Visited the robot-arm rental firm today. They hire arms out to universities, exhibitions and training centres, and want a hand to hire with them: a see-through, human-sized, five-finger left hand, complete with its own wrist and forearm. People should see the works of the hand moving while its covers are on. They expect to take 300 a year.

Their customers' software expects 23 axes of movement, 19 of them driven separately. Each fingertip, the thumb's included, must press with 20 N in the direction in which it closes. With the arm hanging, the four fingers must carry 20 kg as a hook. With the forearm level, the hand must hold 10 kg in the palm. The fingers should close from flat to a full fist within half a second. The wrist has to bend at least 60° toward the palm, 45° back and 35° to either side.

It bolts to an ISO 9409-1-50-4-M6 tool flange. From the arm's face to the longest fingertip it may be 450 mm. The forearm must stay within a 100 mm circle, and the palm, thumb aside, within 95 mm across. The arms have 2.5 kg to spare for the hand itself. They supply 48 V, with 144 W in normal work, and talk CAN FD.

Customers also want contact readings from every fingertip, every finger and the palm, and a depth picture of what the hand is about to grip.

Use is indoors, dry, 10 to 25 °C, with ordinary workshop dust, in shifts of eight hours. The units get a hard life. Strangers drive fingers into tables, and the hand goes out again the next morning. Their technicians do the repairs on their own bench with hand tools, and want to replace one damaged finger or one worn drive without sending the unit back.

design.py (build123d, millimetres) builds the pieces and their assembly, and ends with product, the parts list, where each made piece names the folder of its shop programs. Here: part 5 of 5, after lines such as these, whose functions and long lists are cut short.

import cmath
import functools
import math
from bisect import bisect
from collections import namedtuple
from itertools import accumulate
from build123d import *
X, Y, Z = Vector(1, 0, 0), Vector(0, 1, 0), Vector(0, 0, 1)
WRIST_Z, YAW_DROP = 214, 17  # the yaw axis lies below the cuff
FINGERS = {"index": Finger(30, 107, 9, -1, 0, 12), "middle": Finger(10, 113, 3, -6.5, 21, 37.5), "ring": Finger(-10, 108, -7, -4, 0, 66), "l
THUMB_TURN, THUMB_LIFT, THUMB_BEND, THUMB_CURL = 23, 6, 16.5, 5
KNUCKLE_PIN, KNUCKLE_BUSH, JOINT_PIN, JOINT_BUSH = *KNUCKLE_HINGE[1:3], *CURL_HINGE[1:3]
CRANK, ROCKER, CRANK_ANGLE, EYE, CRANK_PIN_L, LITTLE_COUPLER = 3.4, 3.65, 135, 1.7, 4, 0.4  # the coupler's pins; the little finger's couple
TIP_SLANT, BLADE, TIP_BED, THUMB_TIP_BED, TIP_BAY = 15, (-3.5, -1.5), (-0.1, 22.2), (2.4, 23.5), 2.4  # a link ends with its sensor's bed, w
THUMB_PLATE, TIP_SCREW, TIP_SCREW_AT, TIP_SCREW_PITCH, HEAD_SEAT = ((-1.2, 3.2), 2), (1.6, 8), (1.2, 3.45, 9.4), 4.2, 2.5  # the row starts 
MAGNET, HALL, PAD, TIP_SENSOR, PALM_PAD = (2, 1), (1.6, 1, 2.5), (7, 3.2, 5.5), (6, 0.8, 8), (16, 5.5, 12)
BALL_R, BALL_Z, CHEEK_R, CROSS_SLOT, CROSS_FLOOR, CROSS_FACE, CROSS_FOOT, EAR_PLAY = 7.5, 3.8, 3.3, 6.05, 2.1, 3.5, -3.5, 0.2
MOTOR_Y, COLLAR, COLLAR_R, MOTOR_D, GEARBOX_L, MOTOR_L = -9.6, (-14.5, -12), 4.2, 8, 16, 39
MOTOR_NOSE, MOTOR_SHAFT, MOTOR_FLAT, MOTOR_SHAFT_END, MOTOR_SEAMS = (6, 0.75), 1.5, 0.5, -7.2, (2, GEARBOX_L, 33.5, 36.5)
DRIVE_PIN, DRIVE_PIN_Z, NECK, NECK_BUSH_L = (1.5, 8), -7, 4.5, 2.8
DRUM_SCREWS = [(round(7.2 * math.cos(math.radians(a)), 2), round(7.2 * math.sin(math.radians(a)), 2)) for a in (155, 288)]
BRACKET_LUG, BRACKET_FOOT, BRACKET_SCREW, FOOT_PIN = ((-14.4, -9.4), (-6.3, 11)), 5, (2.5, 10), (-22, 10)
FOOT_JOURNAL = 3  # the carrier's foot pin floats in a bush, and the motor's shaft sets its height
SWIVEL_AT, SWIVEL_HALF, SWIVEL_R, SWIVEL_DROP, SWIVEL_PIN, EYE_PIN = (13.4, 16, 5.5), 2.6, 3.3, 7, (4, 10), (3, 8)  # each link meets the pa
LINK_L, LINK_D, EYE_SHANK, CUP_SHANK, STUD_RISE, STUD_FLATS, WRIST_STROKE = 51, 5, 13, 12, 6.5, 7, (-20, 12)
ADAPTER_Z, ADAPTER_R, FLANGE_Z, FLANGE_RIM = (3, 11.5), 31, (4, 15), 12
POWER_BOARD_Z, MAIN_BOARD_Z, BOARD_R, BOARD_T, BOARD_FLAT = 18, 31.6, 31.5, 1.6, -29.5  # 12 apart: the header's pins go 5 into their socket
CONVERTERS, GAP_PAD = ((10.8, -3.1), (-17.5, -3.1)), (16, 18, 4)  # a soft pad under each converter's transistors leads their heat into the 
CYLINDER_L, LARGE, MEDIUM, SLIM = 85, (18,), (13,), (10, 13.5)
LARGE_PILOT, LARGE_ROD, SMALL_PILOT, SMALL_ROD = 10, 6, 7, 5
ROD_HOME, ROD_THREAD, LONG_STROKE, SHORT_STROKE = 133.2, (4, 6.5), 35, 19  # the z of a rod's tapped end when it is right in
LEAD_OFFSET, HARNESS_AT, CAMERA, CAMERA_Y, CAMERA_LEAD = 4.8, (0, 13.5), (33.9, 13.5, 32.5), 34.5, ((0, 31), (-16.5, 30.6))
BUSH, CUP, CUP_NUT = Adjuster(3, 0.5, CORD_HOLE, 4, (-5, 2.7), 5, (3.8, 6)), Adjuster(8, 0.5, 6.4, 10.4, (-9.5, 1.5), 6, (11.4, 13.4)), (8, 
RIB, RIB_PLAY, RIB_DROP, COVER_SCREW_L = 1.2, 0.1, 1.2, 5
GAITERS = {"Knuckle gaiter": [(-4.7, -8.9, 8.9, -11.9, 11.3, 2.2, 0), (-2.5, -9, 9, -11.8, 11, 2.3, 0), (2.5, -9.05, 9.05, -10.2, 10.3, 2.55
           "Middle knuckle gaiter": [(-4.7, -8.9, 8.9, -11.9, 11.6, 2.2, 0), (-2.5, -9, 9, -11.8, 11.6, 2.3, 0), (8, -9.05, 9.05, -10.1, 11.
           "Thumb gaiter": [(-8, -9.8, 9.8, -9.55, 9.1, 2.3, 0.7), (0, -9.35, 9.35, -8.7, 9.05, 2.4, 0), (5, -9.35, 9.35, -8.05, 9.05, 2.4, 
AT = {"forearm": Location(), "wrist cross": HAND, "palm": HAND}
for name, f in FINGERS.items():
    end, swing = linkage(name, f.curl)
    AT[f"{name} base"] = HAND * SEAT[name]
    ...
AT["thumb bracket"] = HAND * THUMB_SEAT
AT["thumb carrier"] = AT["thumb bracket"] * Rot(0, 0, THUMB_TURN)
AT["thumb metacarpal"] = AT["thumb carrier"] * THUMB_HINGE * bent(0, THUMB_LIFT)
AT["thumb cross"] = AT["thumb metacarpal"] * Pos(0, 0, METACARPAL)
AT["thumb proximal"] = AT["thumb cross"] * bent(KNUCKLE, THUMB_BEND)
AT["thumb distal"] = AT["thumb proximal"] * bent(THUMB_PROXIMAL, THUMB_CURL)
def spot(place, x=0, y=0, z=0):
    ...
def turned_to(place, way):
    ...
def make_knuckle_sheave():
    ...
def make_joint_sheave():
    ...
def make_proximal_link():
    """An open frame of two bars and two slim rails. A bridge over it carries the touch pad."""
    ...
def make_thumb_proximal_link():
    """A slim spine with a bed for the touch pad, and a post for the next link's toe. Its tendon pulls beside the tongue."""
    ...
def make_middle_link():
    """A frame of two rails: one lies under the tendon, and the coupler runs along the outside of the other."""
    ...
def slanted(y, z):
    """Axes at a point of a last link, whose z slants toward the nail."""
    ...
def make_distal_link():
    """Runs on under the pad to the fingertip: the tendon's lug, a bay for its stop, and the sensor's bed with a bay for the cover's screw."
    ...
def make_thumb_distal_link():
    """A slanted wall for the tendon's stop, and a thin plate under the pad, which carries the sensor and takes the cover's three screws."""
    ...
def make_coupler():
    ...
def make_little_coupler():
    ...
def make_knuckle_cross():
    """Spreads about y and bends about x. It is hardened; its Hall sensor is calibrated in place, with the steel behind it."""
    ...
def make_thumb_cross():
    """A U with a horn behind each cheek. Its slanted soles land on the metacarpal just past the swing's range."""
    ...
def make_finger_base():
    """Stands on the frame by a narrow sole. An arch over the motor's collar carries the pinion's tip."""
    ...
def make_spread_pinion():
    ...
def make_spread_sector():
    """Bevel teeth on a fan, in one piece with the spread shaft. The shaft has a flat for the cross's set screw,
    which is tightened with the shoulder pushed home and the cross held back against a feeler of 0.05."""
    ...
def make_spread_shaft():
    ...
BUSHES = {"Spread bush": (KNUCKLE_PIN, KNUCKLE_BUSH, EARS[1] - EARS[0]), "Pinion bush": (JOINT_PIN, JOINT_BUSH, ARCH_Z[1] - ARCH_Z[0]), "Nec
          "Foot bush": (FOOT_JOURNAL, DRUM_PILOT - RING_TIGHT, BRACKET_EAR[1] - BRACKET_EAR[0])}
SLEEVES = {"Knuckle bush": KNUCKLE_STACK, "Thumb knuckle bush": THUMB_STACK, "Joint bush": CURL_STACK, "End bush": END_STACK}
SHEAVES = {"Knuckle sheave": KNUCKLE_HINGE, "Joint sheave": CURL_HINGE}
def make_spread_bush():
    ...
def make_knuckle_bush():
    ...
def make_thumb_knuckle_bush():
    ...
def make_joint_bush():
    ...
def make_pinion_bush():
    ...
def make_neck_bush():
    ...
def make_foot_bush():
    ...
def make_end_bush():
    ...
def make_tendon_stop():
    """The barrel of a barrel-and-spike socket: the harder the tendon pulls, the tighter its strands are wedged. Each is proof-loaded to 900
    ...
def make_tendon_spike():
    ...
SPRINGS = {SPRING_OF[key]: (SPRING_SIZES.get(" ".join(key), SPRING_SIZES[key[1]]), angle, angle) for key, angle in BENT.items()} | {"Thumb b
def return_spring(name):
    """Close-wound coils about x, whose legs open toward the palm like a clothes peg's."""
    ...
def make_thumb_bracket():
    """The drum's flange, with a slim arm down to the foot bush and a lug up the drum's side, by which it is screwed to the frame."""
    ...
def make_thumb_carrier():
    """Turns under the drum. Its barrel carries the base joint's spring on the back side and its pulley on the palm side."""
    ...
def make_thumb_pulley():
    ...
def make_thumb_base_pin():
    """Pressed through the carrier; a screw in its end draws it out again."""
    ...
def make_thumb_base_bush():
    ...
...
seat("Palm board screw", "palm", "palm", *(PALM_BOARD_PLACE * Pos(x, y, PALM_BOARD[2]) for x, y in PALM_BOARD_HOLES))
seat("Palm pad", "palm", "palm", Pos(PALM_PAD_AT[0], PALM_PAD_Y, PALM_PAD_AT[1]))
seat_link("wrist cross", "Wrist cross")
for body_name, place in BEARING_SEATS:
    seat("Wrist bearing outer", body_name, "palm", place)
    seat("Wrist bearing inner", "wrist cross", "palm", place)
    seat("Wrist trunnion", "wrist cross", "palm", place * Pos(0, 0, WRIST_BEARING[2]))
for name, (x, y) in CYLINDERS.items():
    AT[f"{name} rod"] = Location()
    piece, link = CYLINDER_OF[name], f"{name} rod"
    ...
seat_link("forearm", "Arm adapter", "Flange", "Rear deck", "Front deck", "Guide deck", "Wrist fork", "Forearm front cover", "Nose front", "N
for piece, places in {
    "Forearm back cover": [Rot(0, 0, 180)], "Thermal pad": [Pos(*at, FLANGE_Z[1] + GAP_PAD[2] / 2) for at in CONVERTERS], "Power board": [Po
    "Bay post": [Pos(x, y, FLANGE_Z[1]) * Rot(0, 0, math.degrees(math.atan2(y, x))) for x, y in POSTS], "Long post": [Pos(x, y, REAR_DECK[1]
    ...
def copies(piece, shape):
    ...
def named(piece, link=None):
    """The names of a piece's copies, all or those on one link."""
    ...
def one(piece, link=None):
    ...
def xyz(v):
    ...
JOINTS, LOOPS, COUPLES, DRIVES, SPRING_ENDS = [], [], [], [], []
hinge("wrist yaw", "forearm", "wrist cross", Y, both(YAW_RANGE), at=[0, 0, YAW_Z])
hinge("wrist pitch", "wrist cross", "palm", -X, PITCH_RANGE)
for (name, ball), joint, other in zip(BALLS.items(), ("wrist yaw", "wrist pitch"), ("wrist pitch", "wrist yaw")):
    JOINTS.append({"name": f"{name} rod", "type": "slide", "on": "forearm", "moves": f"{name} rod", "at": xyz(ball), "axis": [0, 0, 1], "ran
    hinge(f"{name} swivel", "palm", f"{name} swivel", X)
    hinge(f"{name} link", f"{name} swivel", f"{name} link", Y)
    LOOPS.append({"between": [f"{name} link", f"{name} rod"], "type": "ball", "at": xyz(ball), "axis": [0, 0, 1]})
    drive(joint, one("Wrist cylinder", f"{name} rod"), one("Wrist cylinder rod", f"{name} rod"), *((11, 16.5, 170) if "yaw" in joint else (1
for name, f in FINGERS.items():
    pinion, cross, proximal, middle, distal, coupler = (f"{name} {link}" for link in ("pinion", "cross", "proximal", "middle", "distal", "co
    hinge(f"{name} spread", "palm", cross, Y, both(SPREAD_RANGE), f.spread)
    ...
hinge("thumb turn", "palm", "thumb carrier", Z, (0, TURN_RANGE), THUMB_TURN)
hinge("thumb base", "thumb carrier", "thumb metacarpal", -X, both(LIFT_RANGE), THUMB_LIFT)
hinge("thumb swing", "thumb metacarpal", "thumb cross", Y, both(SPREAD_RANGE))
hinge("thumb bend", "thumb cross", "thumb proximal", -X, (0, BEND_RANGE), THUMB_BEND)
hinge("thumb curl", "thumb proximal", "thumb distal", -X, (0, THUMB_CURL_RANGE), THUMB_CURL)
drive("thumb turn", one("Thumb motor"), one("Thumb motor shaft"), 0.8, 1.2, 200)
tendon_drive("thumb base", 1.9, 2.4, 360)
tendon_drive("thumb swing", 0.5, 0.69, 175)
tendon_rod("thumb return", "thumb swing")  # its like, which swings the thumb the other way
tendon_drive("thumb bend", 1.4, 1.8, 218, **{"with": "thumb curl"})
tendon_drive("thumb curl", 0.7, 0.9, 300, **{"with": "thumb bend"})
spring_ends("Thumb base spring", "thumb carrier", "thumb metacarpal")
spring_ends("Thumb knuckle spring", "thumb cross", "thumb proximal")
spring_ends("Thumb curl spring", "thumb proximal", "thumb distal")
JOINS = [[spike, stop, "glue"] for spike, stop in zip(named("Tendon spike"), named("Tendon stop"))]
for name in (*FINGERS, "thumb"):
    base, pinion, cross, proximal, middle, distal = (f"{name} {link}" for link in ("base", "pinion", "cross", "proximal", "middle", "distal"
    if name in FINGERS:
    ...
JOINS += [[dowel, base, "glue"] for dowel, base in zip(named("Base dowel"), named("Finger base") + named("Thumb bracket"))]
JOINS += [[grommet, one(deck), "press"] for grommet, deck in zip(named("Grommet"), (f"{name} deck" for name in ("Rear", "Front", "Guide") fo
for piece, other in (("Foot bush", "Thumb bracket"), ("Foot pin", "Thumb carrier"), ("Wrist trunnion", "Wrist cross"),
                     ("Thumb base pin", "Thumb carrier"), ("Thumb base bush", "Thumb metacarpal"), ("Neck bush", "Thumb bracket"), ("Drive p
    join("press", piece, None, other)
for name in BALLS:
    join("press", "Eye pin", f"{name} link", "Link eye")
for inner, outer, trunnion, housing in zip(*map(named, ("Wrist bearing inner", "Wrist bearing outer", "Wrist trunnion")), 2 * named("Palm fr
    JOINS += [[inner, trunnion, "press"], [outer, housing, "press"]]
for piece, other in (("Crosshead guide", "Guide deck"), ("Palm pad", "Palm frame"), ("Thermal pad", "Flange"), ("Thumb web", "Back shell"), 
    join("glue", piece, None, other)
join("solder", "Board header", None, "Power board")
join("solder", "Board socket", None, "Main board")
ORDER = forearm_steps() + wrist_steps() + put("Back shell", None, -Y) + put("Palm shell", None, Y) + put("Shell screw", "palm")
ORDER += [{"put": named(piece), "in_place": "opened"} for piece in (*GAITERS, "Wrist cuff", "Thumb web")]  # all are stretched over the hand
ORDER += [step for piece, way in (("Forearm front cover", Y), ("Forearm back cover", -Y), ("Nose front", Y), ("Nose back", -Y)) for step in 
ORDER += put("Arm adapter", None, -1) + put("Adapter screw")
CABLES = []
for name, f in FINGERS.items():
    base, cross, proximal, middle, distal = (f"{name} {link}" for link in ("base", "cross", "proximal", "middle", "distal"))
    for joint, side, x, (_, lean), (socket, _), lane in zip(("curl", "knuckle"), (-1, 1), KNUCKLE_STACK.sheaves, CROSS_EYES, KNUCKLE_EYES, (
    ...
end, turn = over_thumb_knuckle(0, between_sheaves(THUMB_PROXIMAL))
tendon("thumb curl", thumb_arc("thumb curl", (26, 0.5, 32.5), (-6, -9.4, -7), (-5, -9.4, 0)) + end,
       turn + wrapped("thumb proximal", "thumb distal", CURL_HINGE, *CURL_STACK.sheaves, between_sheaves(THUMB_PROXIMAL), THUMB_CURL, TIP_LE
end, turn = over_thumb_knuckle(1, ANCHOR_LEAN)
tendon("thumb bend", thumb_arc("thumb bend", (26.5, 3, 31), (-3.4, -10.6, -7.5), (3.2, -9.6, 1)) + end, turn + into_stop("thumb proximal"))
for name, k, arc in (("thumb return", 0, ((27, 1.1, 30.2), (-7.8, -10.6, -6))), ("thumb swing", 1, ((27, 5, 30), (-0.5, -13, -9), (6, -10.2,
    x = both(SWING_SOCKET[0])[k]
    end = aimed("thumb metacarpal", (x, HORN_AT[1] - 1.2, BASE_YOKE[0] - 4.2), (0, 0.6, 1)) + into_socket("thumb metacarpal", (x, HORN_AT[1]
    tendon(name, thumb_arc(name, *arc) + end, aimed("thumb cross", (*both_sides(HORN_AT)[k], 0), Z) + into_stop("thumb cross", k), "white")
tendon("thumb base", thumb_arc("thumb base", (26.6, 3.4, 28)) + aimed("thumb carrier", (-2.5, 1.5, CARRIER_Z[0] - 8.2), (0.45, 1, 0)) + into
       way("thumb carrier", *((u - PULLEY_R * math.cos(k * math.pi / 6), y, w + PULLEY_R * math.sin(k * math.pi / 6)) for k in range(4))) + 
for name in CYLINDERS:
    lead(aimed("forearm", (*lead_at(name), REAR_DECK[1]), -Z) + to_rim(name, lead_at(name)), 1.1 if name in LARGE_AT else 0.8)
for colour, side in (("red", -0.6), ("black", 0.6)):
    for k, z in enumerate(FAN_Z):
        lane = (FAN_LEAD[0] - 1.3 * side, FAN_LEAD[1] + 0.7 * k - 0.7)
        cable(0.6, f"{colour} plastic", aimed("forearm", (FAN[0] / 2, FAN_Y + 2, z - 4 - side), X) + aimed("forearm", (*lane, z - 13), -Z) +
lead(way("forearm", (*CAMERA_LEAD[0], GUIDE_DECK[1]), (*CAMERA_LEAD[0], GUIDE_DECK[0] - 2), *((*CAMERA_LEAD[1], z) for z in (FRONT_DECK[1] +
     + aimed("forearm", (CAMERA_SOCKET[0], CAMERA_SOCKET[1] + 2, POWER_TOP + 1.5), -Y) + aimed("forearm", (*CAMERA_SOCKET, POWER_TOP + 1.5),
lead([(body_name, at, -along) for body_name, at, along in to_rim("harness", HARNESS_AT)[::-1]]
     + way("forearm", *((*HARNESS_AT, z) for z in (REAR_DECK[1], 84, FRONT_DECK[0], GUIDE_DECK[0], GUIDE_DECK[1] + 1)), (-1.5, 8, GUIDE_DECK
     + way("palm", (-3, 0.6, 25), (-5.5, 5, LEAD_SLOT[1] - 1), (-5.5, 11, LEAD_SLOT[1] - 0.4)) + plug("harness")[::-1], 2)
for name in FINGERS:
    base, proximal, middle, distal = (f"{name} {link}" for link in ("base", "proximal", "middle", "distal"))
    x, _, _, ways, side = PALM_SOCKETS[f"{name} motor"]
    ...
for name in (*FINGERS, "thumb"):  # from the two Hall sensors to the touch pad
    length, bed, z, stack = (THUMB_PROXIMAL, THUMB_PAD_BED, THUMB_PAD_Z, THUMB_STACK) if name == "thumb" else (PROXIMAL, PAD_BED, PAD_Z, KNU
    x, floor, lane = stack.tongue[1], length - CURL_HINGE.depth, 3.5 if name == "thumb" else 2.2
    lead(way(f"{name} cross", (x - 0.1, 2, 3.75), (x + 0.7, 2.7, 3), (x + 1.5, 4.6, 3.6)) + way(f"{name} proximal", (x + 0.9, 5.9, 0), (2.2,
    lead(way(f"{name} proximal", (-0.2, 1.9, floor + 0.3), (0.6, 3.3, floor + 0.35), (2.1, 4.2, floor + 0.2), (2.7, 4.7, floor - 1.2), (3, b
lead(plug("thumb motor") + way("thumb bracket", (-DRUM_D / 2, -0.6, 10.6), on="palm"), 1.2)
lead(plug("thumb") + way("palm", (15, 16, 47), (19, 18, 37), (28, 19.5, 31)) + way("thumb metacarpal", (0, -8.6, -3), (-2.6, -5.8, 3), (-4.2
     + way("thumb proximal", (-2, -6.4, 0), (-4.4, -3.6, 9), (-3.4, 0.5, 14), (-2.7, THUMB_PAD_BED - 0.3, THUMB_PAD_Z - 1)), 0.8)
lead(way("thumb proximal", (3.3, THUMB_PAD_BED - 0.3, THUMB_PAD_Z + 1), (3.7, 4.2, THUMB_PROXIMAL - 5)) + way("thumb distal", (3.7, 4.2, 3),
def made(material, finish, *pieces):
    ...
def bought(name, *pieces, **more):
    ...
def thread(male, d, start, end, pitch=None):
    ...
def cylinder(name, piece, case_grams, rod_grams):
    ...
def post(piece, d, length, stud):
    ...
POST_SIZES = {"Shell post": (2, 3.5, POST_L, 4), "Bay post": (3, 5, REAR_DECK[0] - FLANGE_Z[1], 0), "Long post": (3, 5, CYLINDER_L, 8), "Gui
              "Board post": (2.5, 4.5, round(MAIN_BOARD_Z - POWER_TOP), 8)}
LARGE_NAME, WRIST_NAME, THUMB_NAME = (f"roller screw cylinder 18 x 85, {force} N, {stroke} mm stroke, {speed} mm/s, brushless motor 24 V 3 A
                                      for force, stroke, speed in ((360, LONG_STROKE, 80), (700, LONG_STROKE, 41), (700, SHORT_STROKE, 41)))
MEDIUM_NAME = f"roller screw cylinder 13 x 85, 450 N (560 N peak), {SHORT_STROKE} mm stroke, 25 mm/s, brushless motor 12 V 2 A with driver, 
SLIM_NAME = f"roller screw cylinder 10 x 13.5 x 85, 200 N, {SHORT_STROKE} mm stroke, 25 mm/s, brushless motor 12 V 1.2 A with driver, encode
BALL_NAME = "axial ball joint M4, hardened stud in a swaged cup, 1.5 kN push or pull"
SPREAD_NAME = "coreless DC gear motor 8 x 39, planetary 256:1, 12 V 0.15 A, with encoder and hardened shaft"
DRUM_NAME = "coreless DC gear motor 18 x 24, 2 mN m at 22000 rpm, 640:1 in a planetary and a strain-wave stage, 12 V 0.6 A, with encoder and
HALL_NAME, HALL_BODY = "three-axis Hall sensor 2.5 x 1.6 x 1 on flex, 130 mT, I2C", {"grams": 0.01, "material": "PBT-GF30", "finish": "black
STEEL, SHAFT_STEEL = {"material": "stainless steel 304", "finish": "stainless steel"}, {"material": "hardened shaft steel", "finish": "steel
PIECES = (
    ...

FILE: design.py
    made("aluminium 7075-T6", "aluminium", "Proximal link", "Middle link", "Distal link", "Thumb proximal link", "Thumb distal link", "Thumb cross", "Thumb metacarpal", "Finger base", "Thumb bracket", "Palm frame", "Wrist fork")
    | made("aluminium 7075-T6", "black anodised", "Thumb carrier", "Wrist cross")
    | made("aluminium 6061-T6", "aluminium", "Arm adapter", "Flange", "Rear deck", "Front deck", "Guide deck")
    | made("aluminium 5052-H32", "aluminium", "Forearm front cover", "Forearm back cover", "Fan bracket")
    | made("stainless steel 420", "blackened steel", "Knuckle cross", "Spread sector", "Spread pinion", *SHEAVES, "Wrist bearing inner") | made("stainless steel 420", "stainless steel", "Tendon stop")
    | made("stainless steel 303", "stainless steel", "Spread shaft", "Thumb base pin", "Wrist trunnion", "Wrist link rod", "Link eye", "Crosshead guide", "Tendon spike")
    | made("spring steel", "blackened steel", "Coupler", "Little coupler")
    | made("phosphor bronze", "bronze", *BUSHES, *SLEEVES, "Link swivel", "Crosshead")
    | made("phosphor bronze", "dark grey", "Thumb pulley", "Thumb base bush", "Wrist bearing outer")
    | made("brass C360", "brass", "Tendon bush", "Tendon cup", "Anchor screw")
    | made("PC", "clear", "Tendon guide", "Proximal back cover", "Proximal front cover", "Middle back cover", "Middle front cover", "Fingertip cover")
    | made("resin", "clear", "Metacarpal cover", "Thumb back cover", "Thumb front cover", "Thumb tip cover", "Back shell", "Palm shell")
    | made("PA12", "light grey plastic", "Nose front", "Nose back")
    | made("TPU", "clear", "Fingertip pad", "Thumb tip pad", "Wrist cuff") | made("fabric", "clear", "Thumb web", *GAITERS)
    | made("spring steel", "blackened steel", *SPRINGS) | made("spring steel", "steel", "Thumb base spring", "Thumb knuckle spring")
    | made("FR4", "green plastic", "Power board", "Main board") | made("FR4", "white plastic", "Palm board")
    | cylinder(LARGE_NAME, "Large cylinder", 81, 9) | cylinder(WRIST_NAME, "Wrist cylinder", 81, 9) | cylinder(THUMB_NAME, "Thumb cylinder", 81, 9)
    | cylinder(MEDIUM_NAME, "Medium cylinder", 45, 3) | cylinder(SLIM_NAME, "Slim cylinder", 33, 3)
    | bought(SPREAD_NAME, "Spread motor", grams=10.5, finish="dark grey paint", material="stainless steel 304", threads=[thread(True, MOTOR_NOSE[0], (0, 0, COLLAR[0]), (0, 0, COLLAR[1]), MOTOR_NOSE[1])])
    | bought(SPREAD_NAME, "Spread motor shaft", **SHAFT_STEEL)
    | bought(DRUM_NAME, "Thumb motor", grams=34, finish="black anodised", material="aluminium 6061-T6", threads=[thread(False, 2, (x, y, 0), (x, y, 5)) for x, y in DRUM_SCREWS])
    | bought(DRUM_NAME, "Thumb motor shaft", grams=1, **SHAFT_STEEL)
    | bought(BALL_NAME, "Link cup", threads=[thread(False, ROD_THREAD[0], (0, 0, CUP_SHANK), (0, 0, CUP_SHANK - ROD_THREAD[1]))], **STEEL)
    | bought(BALL_NAME, "Link stud", threads=[thread(True, ROD_THREAD[0], (0, 0, -STUD_RISE), (0, 0, -STUD_RISE - ROD_THREAD[1]))], **SHAFT_STEEL)
    | bought("ISO4035 M3", "Bush nut") | bought("panel nut M8 x 0.5, 10 across flats, 2 thick", "Cup nut", material="brass C360", finish="nickel", threads=[thread(False, CUP.d, (0, 0, 0), (0, 0, CUP_NUT[2]), CUP.pitch)])
    | bought("fan 25 x 25 x 6, 5 V 0.6 W, 1.4 l/s, 55 Pa", "Fan", grams=5, material="PBT-GF30", finish="black plastic")
    | bought("stereo depth camera 33.9 x 32.5 x 13.5, USB, 5 V 2 W", "Wrist camera", grams=68, material="aluminium 6061-T6", finish="black anodised",
             threads=[thread(False, 2, (x, y - CAMERA_Y, 0), (x, y - CAMERA_Y, 5)) for x, y in CAMERA_SCREWS])
    | bought(f"{HALL_NAME}, address A", "Knuckle sensor", **HALL_BODY) | bought(f"{HALL_NAME}, address B", "Curl sensor", **HALL_BODY)
    | bought("tactile pressure pad, 5 V 93 mA, I2C", "Finger pad", grams=0.4, material="PC", finish="light grey plastic")
    | bought("three-axis tactile pad, 5 V 93 mA, I2C", "Palm pad", grams=1.6, material="PC", finish="light grey plastic")
    | bought("three-axis fingertip tactile sensor, 5 V 93 mA, I2C", "Fingertip sensor", grams=0.1, material="PC", finish="grey plastic")
    | bought("pin header 2 x 12, pitch 2.54, 3 A a pin, with solder tails", "Board header", grams=1.5, finish="black plastic")
    | bought("socket strip 2 x 12, pitch 2.54, 3 A a pin, with solder tails", "Board socket", grams=2, finish="black plastic")
    | bought("soft thermal gap pad 16 x 18 x 4, 6 W/mK, self-adhesive", "Thermal pad", grams=3.5, material="TPE", finish="blue rubber")
    | bought("split grommet 5 x 3.6", "Grommet", material="rubber", finish="black rubber")
    | bought("spring pin ISO 8752 1.5 x 8", "Drive pin", material="spring steel", finish="steel") | bought("round spacer 5 x 2.7 x 3", "Board spacer", material="brass C360", finish="nickel")
    | {piece: entry for name, (d, _, length, stud) in POST_SIZES.items() for piece, entry in post(name, d, length, stud).items()}
    | bought("MAGNET 2x1", "Joint magnet") | bought("ISO4026 M2x2.5", "Set screw")
    | bought("ISO2338 2x6", "Base dowel") | bought("ISO2338 3x8", "Fork dowel") | bought("hardened dowel pin ISO 8734 3 x 10", "Foot pin", **SHAFT_STEEL | {"finish": "blackened steel"})
    | bought("hardened dowel pin ISO 8734 2 x 4", "Crank pin", "Rocker pin", **SHAFT_STEEL) | bought("hardened dowel pin ISO 8734 3 x 15", "Knuckle pin", **SHAFT_STEEL)
    | {piece: {"bought": f"hardened dowel pin ISO 8734 {JOINT_PIN} x {length}"} | SHAFT_STEEL for piece, length in JOINT_PINS.items()}
    | bought("ISO2338 4x10", "Swivel pin") | bought("hardened dowel pin ISO 8734 3 x 8", "Eye pin", **SHAFT_STEEL) | bought("TAPPING 1.6x5", "Cover screw")
    | bought("ISO4762 M1.6x8", "Thumb tip screw", finish="blackened steel") | bought("ISO4762 M2.5x10", "Bracket screw", finish="blackened steel")
    | bought("ISO10642 M2x6", "Base screw", "Shell screw", "Fan foot screw") | bought("ISO4762 M2x12", "Guide screw") | bought("ISO10642 M3x16", "Flange screw", "Adapter screw")
    | bought("ISO10642 M3x10", "Cylinder screw", "Guide post screw")
    | bought("ISO4762 M2x4", "Palm board screw") | bought("ISO4762 M2x8", "Camera screw") | bought("ISO10642 M2x8", "Fan screw")
    | bought("ISO4762 M3x10", "Deck screw") | bought("ISO7380 M2.5x5", "Board screw", "Forearm screw"))
# Made pieces that screw into each other
for piece, table in (("Guide deck", GUIDE_DECK_HOLES), ("Link eye", LINK_EYE_HOLES)):
    PIECES[piece]["threads"] = [thread(False, b.d, xyz(b.at), xyz(Vector(b.at) + b.along * b.depth), b.pitch) for b in table if b.kind == "tap"]
for piece, a in (("Tendon bush", BUSH), ("Tendon cup", CUP)):
    PIECES[piece]["threads"] = [thread(True, a.d, *((0, 0, z) for z in a.thread), a.pitch)]
PIECES["Wrist link rod"]["threads"] = [thread(True, ROD_THREAD[0], (0, 0, z + out * RELIEF), (0, 0, z + out * LINK_THREAD)) for z, out in ((0, -1), (LINK_ROD_L, 1))]

BODIES = {"forearm": []}
for piece, seats in SEATS.items():
    for name, (body_name, *_) in zip(named(piece), seats):
        BODIES.setdefault(body_name, []).append(name)


def grasp(spread, bend, curl, **others):
    move = {}
    for k, (name, f) in enumerate(FINGERS.items()):
        move |= {f"{name} spread": spread[k] - f.spread, f"{name} knuckle": bend[k] - f.bend, f"{name} curl": curl[k] - f.curl}
    drawn = {"thumb_turn": THUMB_TURN, "thumb_base": THUMB_LIFT, "thumb_bend": THUMB_BEND, "thumb_curl": THUMB_CURL}
    return move | {joint.replace("_", " "): angle - drawn.get(joint, 0) for joint, angle in others.items()}


SHOW = [
    {"move": grasp((10, 2, -3, -10), (0, 0, 0, 0), (0, 0, 0, 0), thumb_turn=10, thumb_base=0, thumb_swing=-12, thumb_bend=0, thumb_curl=0), "seconds": 1.1},
    {"move": grasp((-8, -3, 4, 8), (55, 65, 70, 70), (72, 78, 80, 80), thumb_turn=35, thumb_base=0, thumb_swing=0, thumb_bend=15, thumb_curl=45, wrist_pitch=35), "seconds": 1.3},
    {"move": {"wrist pitch": -25, "wrist yaw": 20}, "seconds": 1},
    {"move": grasp((-4, -3, 0, 0), (53, 10, 5, 5), (43, 15, 10, 10), thumb_turn=77, thumb_base=25, thumb_swing=-8, thumb_bend=30, thumb_curl=21, wrist_pitch=0, wrist_yaw=-20), "seconds": 1.4},
    {"move": grasp(*zip(*((f.spread, f.bend, f.curl) for f in FINGERS.values())), thumb_turn=THUMB_TURN, thumb_base=THUMB_LIFT, thumb_bend=THUMB_BEND, thumb_curl=THUMB_CURL, wrist_yaw=0), "seconds": 1.2},
]

if __name__ == "__main__":
    assembly = Compound(children=[
        *copies("Finger base", make_finger_base()),  # Finger base
        *copies("Spread motor", make_spread_motor()),  # Spread motor
        *copies("Spread motor shaft", make_spread_motor_shaft()),  # Spread motor shaft
        *copies("Spread pinion", make_spread_pinion()),  # Spread pinion
        *copies("Spread bush", make_spread_bush()),  # Spread bush
        *copies("Knuckle bush", make_knuckle_bush()),  # Knuckle bush
        *copies("Thumb knuckle bush", make_thumb_knuckle_bush()),  # Thumb knuckle bush
        *copies("Knuckle cross", make_knuckle_cross()),  # Knuckle cross
        *copies("Set screw", screw([(1, 0), (0, 0)], 2, 2.5, 0.9)),  # Set screw
        *copies("Knuckle pin", pin(KNUCKLE_PIN, 2 * BALL_R)),  # Knuckle pin
        *copies("Joint magnet", pin(*MAGNET)),  # Joint magnet
        *copies("Knuckle spring", return_spring("Knuckle spring")),  # Knuckle spring
        *copies("Joint pin", pin(JOINT_PIN, JOINT_PINS["Joint pin"])),  # Joint pin
        *copies("End pin", pin(JOINT_PIN, JOINT_PINS["End pin"])),  # End pin
        *copies("Index curl spring", return_spring("Index curl spring")),  # Index curl spring
        *copies("Knuckle sensor", module(HALL)),  # Knuckle sensor
        *copies("Curl sensor", module(HALL)),  # Curl sensor
        *copies("Finger pad", module(PAD, 1.2)),  # Finger pad
        *copies("Cover screw", tapping_screw(COVER_SCREW_L)),  # Cover screw
        *copies("Joint bush", make_joint_bush()),  # Joint bush
        *copies("End bush", make_end_bush()),  # End bush
        *copies("Pinion bush", make_pinion_bush()),  # Pinion bush
        *copies("Neck bush", make_neck_bush()),  # Neck bush
        *copies("Spread sector", make_spread_sector()),  # Spread sector
        *copies("Proximal link", make_proximal_link()),  # Proximal link
        *copies("Proximal back cover", make_proximal_back_cover()),  # Proximal back cover
        *copies("Proximal front cover", make_proximal_front_cover()),  # Proximal front cover
        *copies("Tendon stop", make_tendon_stop()),  # Tendon stop
        *copies("Tendon spike", make_tendon_spike()),  # Tendon spike
        *copies("Knuckle sheave", make_knuckle_sheave()),  # Knuckle sheave
        *copies("Joint sheave", make_joint_sheave()),  # Joint sheave
        *copies("Knuckle gaiter", gaiter("Knuckle gaiter")),  # Knuckle gaiter
        *copies("Middle knuckle gaiter", gaiter("Middle knuckle gaiter")),  # Middle knuckle gaiter
        *copies("Thumb gaiter", gaiter("Thumb gaiter")),  # Thumb gaiter
        *copies("Crank pin", pin(JOINT_PIN, CRANK_PIN_L)),  # Crank pin
        *copies("Coupler", make_coupler()),  # Coupler
        *copies("Little coupler", make_little_coupler()),  # Little coupler
        *copies("Middle link", make_middle_link()),  # Middle link
        *copies("Middle back cover", make_middle_back_cover()),  # Middle back cover
        *copies("Middle front cover", make_middle_front_cover()),  # Middle front cover
        *copies("Distal link", make_distal_link()),  # Distal link
        *copies("Fingertip cover", make_fingertip_cover()),  # Fingertip cover
        *copies("Fingertip pad", make_fingertip_pad()),  # Fingertip pad
        *copies("Rocker pin", pin(JOINT_PIN, CRANK_PIN_L)),  # Rocker pin
        *copies("Fingertip sensor", module(TIP_SENSOR)),  # Fingertip sensor
        *copies("Middle knuckle spring", return_spring("Middle knuckle spring")),  # Middle knuckle spring
        *copies("Middle curl spring", return_spring("Middle curl spring")),  # Middle curl spring
        *copies("Ring curl spring", return_spring("Ring curl spring")),  # Ring curl spring
        *copies("Little curl spring", return_spring("Little curl spring")),  # Little curl spring
        *copies("Thumb bracket", make_thumb_bracket()),  # Thumb bracket
        *copies("Thumb motor", make_thumb_motor()),  # Thumb motor
        *copies("Shell screw", sunk_screw(2, 6)),  # Shell screw
        *copies("Foot bush", make_foot_bush()),  # Foot bush
        *copies("Thumb carrier", make_thumb_carrier()),  # Thumb carrier
        *copies("Thumb motor shaft", make_thumb_motor_shaft()),  # Thumb motor shaft
        *copies("Foot pin", pin(FOOT_JOURNAL, FOOT_PIN[1])),  # Foot pin
        *copies("Drive pin", pin(*DRIVE_PIN, 0.9)),  # Drive pin
        *copies("Thumb base pin", make_thumb_base_pin()),  # Thumb base pin
        *copies("Bracket screw", cap_screw(*BRACKET_SCREW)),  # Bracket screw
        *copies("Thumb tip screw", cap_screw(*TIP_SCREW)),  # Thumb tip screw
        *copies("Thumb pulley", make_thumb_pulley()),  # Thumb pulley
        *copies("Thumb base spring", return_spring("Thumb base spring")),  # Thumb base spring
        *copies("Thumb base bush", make_thumb_base_bush()),  # Thumb base bush
        *copies("Thumb cross", make_thumb_cross()),  # Thumb cross
        *copies("Thumb metacarpal", make_thumb_metacarpal()),  # Thumb metacarpal
        *copies("Metacarpal cover", make_metacarpal_cover()),  # Metacarpal cover
        *copies("Thumb knuckle spring", return_spring("Thumb knuckle spring")),  # Thumb knuckle spring
        *copies("Thumb curl spring", return_spring("Thumb curl spring")),  # Thumb curl spring
        *copies("Spread shaft", make_spread_shaft()),  # Spread shaft
        *copies("Thumb proximal link", make_thumb_proximal_link()),  # Thumb proximal link
        *copies("Thumb back cover", make_thumb_back_cover()),  # Thumb back cover
        *copies("Thumb front cover", make_thumb_front_cover()),  # Thumb front cover
        *copies("Thumb distal link", make_thumb_distal_link()),  # Thumb distal link
        *copies("Thumb tip cover", make_thumb_tip_cover()),  # Thumb tip cover
        *copies("Thumb tip pad", make_thumb_tip_pad()),  # Thumb tip pad
        *copies("Palm frame", make_palm_frame()),  # Palm frame
        *copies("Tendon guide", make_tendon_guide()),  # Tendon guide
        *copies("Back shell", make_back_shell()),  # Back shell
        *copies("Palm shell", make_palm_shell()),  # Palm shell

        *copies("Thumb web", make_thumb_web()),  # Thumb web
        *copies("Wrist cuff", make_wrist_cuff()),  # Wrist cuff
        *copies("Base screw", sunk_screw(2, 6)),  # Base screw
        *copies("Base dowel", pin(JOINT_PIN, 6)),  # Base dowel
        *copies("Guide screw", cap_screw(2, 12)),  # Guide screw
        *copies("Shell post", standoff(*POST_SIZES["Shell post"])),  # Shell post
        *copies("Palm board", make_palm_board()),  # Palm board
        *copies("Palm board screw", cap_screw(2, 4)),  # Palm board screw
        *copies("Palm pad", module(PALM_PAD, 1.5)),  # Palm pad
        *copies("Wrist cross", make_wrist_cross()),  # Wrist cross
        *copies("Wrist bearing outer", make_wrist_bearing_outer()),  # Wrist bearing outer
        *copies("Wrist bearing inner", make_wrist_bearing_inner()),  # Wrist bearing inner
        *copies("Wrist trunnion", make_wrist_trunnion()),  # Wrist trunnion
        *copies("Large cylinder", cylinder_case(LARGE_PILOT, LARGE_ROD, LARGE)),  # Large cylinder
        *copies("Cylinder screw", sunk_screw(3, 10)),  # Cylinder screw
        *copies("Large cylinder rod", cylinder_rod(LARGE_ROD, 55)),  # Large cylinder rod
        *copies("Tendon bush", make_tendon_bush()),  # Tendon bush
        *copies("Tendon cup", make_tendon_cup()),  # Tendon cup
        *copies("Wrist cylinder", cylinder_case(LARGE_PILOT, LARGE_ROD, LARGE)),  # Wrist cylinder
        *copies("Wrist cylinder rod", cylinder_rod(LARGE_ROD, 55)),  # Wrist cylinder rod
        *copies("Link stud", make_link_stud()),  # Link stud
        *copies("Link cup", make_link_cup()),  # Link cup
        *copies("Wrist link rod", make_wrist_link_rod()),  # Wrist link rod
        *copies("Link eye", make_link_eye()),  # Link eye
        *copies("Link swivel", make_link_swivel()),  # Link swivel
        *copies("Swivel pin", pin(*SWIVEL_PIN)),  # Swivel pin
        *copies("Eye pin", pin(*EYE_PIN)),  # Eye pin
        *copies("Slim cylinder", cylinder_case(SMALL_PILOT, SMALL_ROD, SLIM)),  # Slim cylinder
        *copies("Slim cylinder rod", cylinder_rod(SMALL_ROD, 35)),  # Slim cylinder rod
        *copies("Medium cylinder", cylinder_case(SMALL_PILOT, SMALL_ROD, MEDIUM)),  # Medium cylinder
        *copies("Medium cylinder rod", cylinder_rod(SMALL_ROD, 35)),  # Medium cylinder rod
        *copies("Thumb cylinder", cylinder_case(LARGE_PILOT, LARGE_ROD, LARGE)),  # Thumb cylinder
        *copies("Thumb cylinder rod", cylinder_rod(LARGE_ROD, 55)),  # Thumb cylinder rod
        *copies("Anchor screw", make_anchor_screw()),  # Anchor screw
        *copies("Bush nut", nut(BUSH.d, 5.5, 1.5)),  # Bush nut
        *copies("Cup nut", nut(*CUP_NUT)),  # Cup nut
        *copies("Crosshead", make_crosshead()),  # Crosshead
        *copies("Crosshead guide", make_crosshead_guide()),  # Crosshead guide
        *copies("Arm adapter", make_arm_adapter()),  # Arm adapter
        *copies("Adapter screw", sunk_screw(3, 16)),  # Adapter screw
        *copies("Flange", make_flange()),  # Flange
        *copies("Rear deck", make_rear_deck()),  # Rear deck
        *copies("Front deck", make_front_deck()),  # Front deck
        *copies("Guide deck", make_guide_deck()),  # Guide deck
        *copies("Wrist fork", make_wrist_fork()),  # Wrist fork
        *copies("Fork dowel", pin(3, 8)),  # Fork dowel
        *copies("Forearm front cover", make_forearm_front_cover()),  # Forearm front cover
        *copies("Nose front", make_nose_front()),  # Nose front
        *copies("Nose back", make_nose_back()),  # Nose back
        *copies("Fan bracket", make_fan_bracket()),  # Fan bracket
        *copies("Forearm back cover", make_forearm_back_cover()),  # Forearm back cover
        *copies("Thermal pad", Box(*GAP_PAD)),  # Thermal pad
        *copies("Power board", make_power_board()),  # Power board
        *copies("Main board", make_main_board()),  # Main board
        *copies("Board header", make_board_header()),  # Board header
        *copies("Board socket", make_board_socket()),  # Board socket
        *copies("Fan", make_fan()),  # Fan
        *copies("Wrist camera", make_camera()),  # Wrist camera
        *copies("Bay post", standoff(*POST_SIZES["Bay post"])),  # Bay post
        *copies("Flange screw", sunk_screw(3, 16)),  # Flange screw
        *copies("Long post", standoff(*POST_SIZES["Long post"])),  # Long post
        *copies("Guide post", standoff(*POST_SIZES["Guide post"])),  # Guide post
        *copies("Guide post screw", sunk_screw(3, 10)),  # Guide post screw
        *copies("Deck screw", cap_screw(3, 10)),  # Deck screw
        *copies("Board spacer", pin(5, POWER_BOARD_Z - FLANGE_Z[1], 2.7)),  # Board spacer
        *copies("Board post", standoff(*POST_SIZES["Board post"])),  # Board post
        *copies("Board screw", button_screw(2.5, 5)),  # Board screw
        *copies("Fan foot screw", sunk_screw(2, 6)),  # Fan foot screw
        *copies("Fan screw", sunk_screw(2, 8)),  # Fan screw
        *copies("Grommet", make_grommet()),  # Grommet
        *copies("Camera screw", cap_screw(2, 8)),  # Camera screw
        *copies("Forearm screw", button_screw(2.5, 5)),  # Forearm screw
    ])

    product = {
        "name": "Five-finger dexterous robot hand with wrist and forearm",
        "yearly": 300,
        "pieces": PIECES,
        "bodies": BODIES,
        "joins": JOINS,
        "joints": JOINTS,
        "loops": LOOPS,
        "couples": COUPLES,
        "drives": DRIVES,
        "springs": SPRING_ENDS,
        "bends": [[one("Wrist cuff"), name] for name in (one("Wrist fork"), one("Wrist cross"), named("Wrist bearing outer")[2], named("Wrist trunnion")[2])]
                 + [[one(piece, f"{name} cross"), one("Knuckle cross", f"{name} cross")] for name, piece in GAITER_OF.items()],
        "slings": [[one("Thumb web"), "thumb proximal", "palm"], [one("Thumb gaiter"), "thumb distal", "thumb proximal"], *([one(piece, f"{name} cross"), f"{name} proximal", "palm"] for name, piece in GAITER_OF.items())],
        "cables": CABLES,
        "order": ORDER,
        "show": SHOW,
        "tools": [{"on": one("Palm shell"), "at": [0, 18, WRIST_Z + 75], "payload_kg": 10}],
        "stands": False,
        "mounted": [one("Arm adapter")],
        "carries": [{"on": named("Middle link"), "newtons": 196, "way": [0, 0, 1]}, {"on": [one("Palm frame")], "newtons": 98, "way": [0, -1, 0]}],  # 20 kg hooked, 10 kg level
        "spec": {"grams": 1850, "volts": 48, "watts": 144, "mates": [[one("Arm adapter"), "PCD 50"]],
                 "loads": [{"on": one(piece, link), "newtons": 20, "way": xyz(turned_to(AT[link], -Y)), "at": xyz(spot(AT[link] * slanted(*bed), z=-back))}
                           for piece, link, bed, back in (("Distal link", "index distal", TIP_BED, 0.5), ("Thumb distal link", "thumb distal", THUMB_TIP_BED, TIP_SENSOR[2] / 2))]},
    }
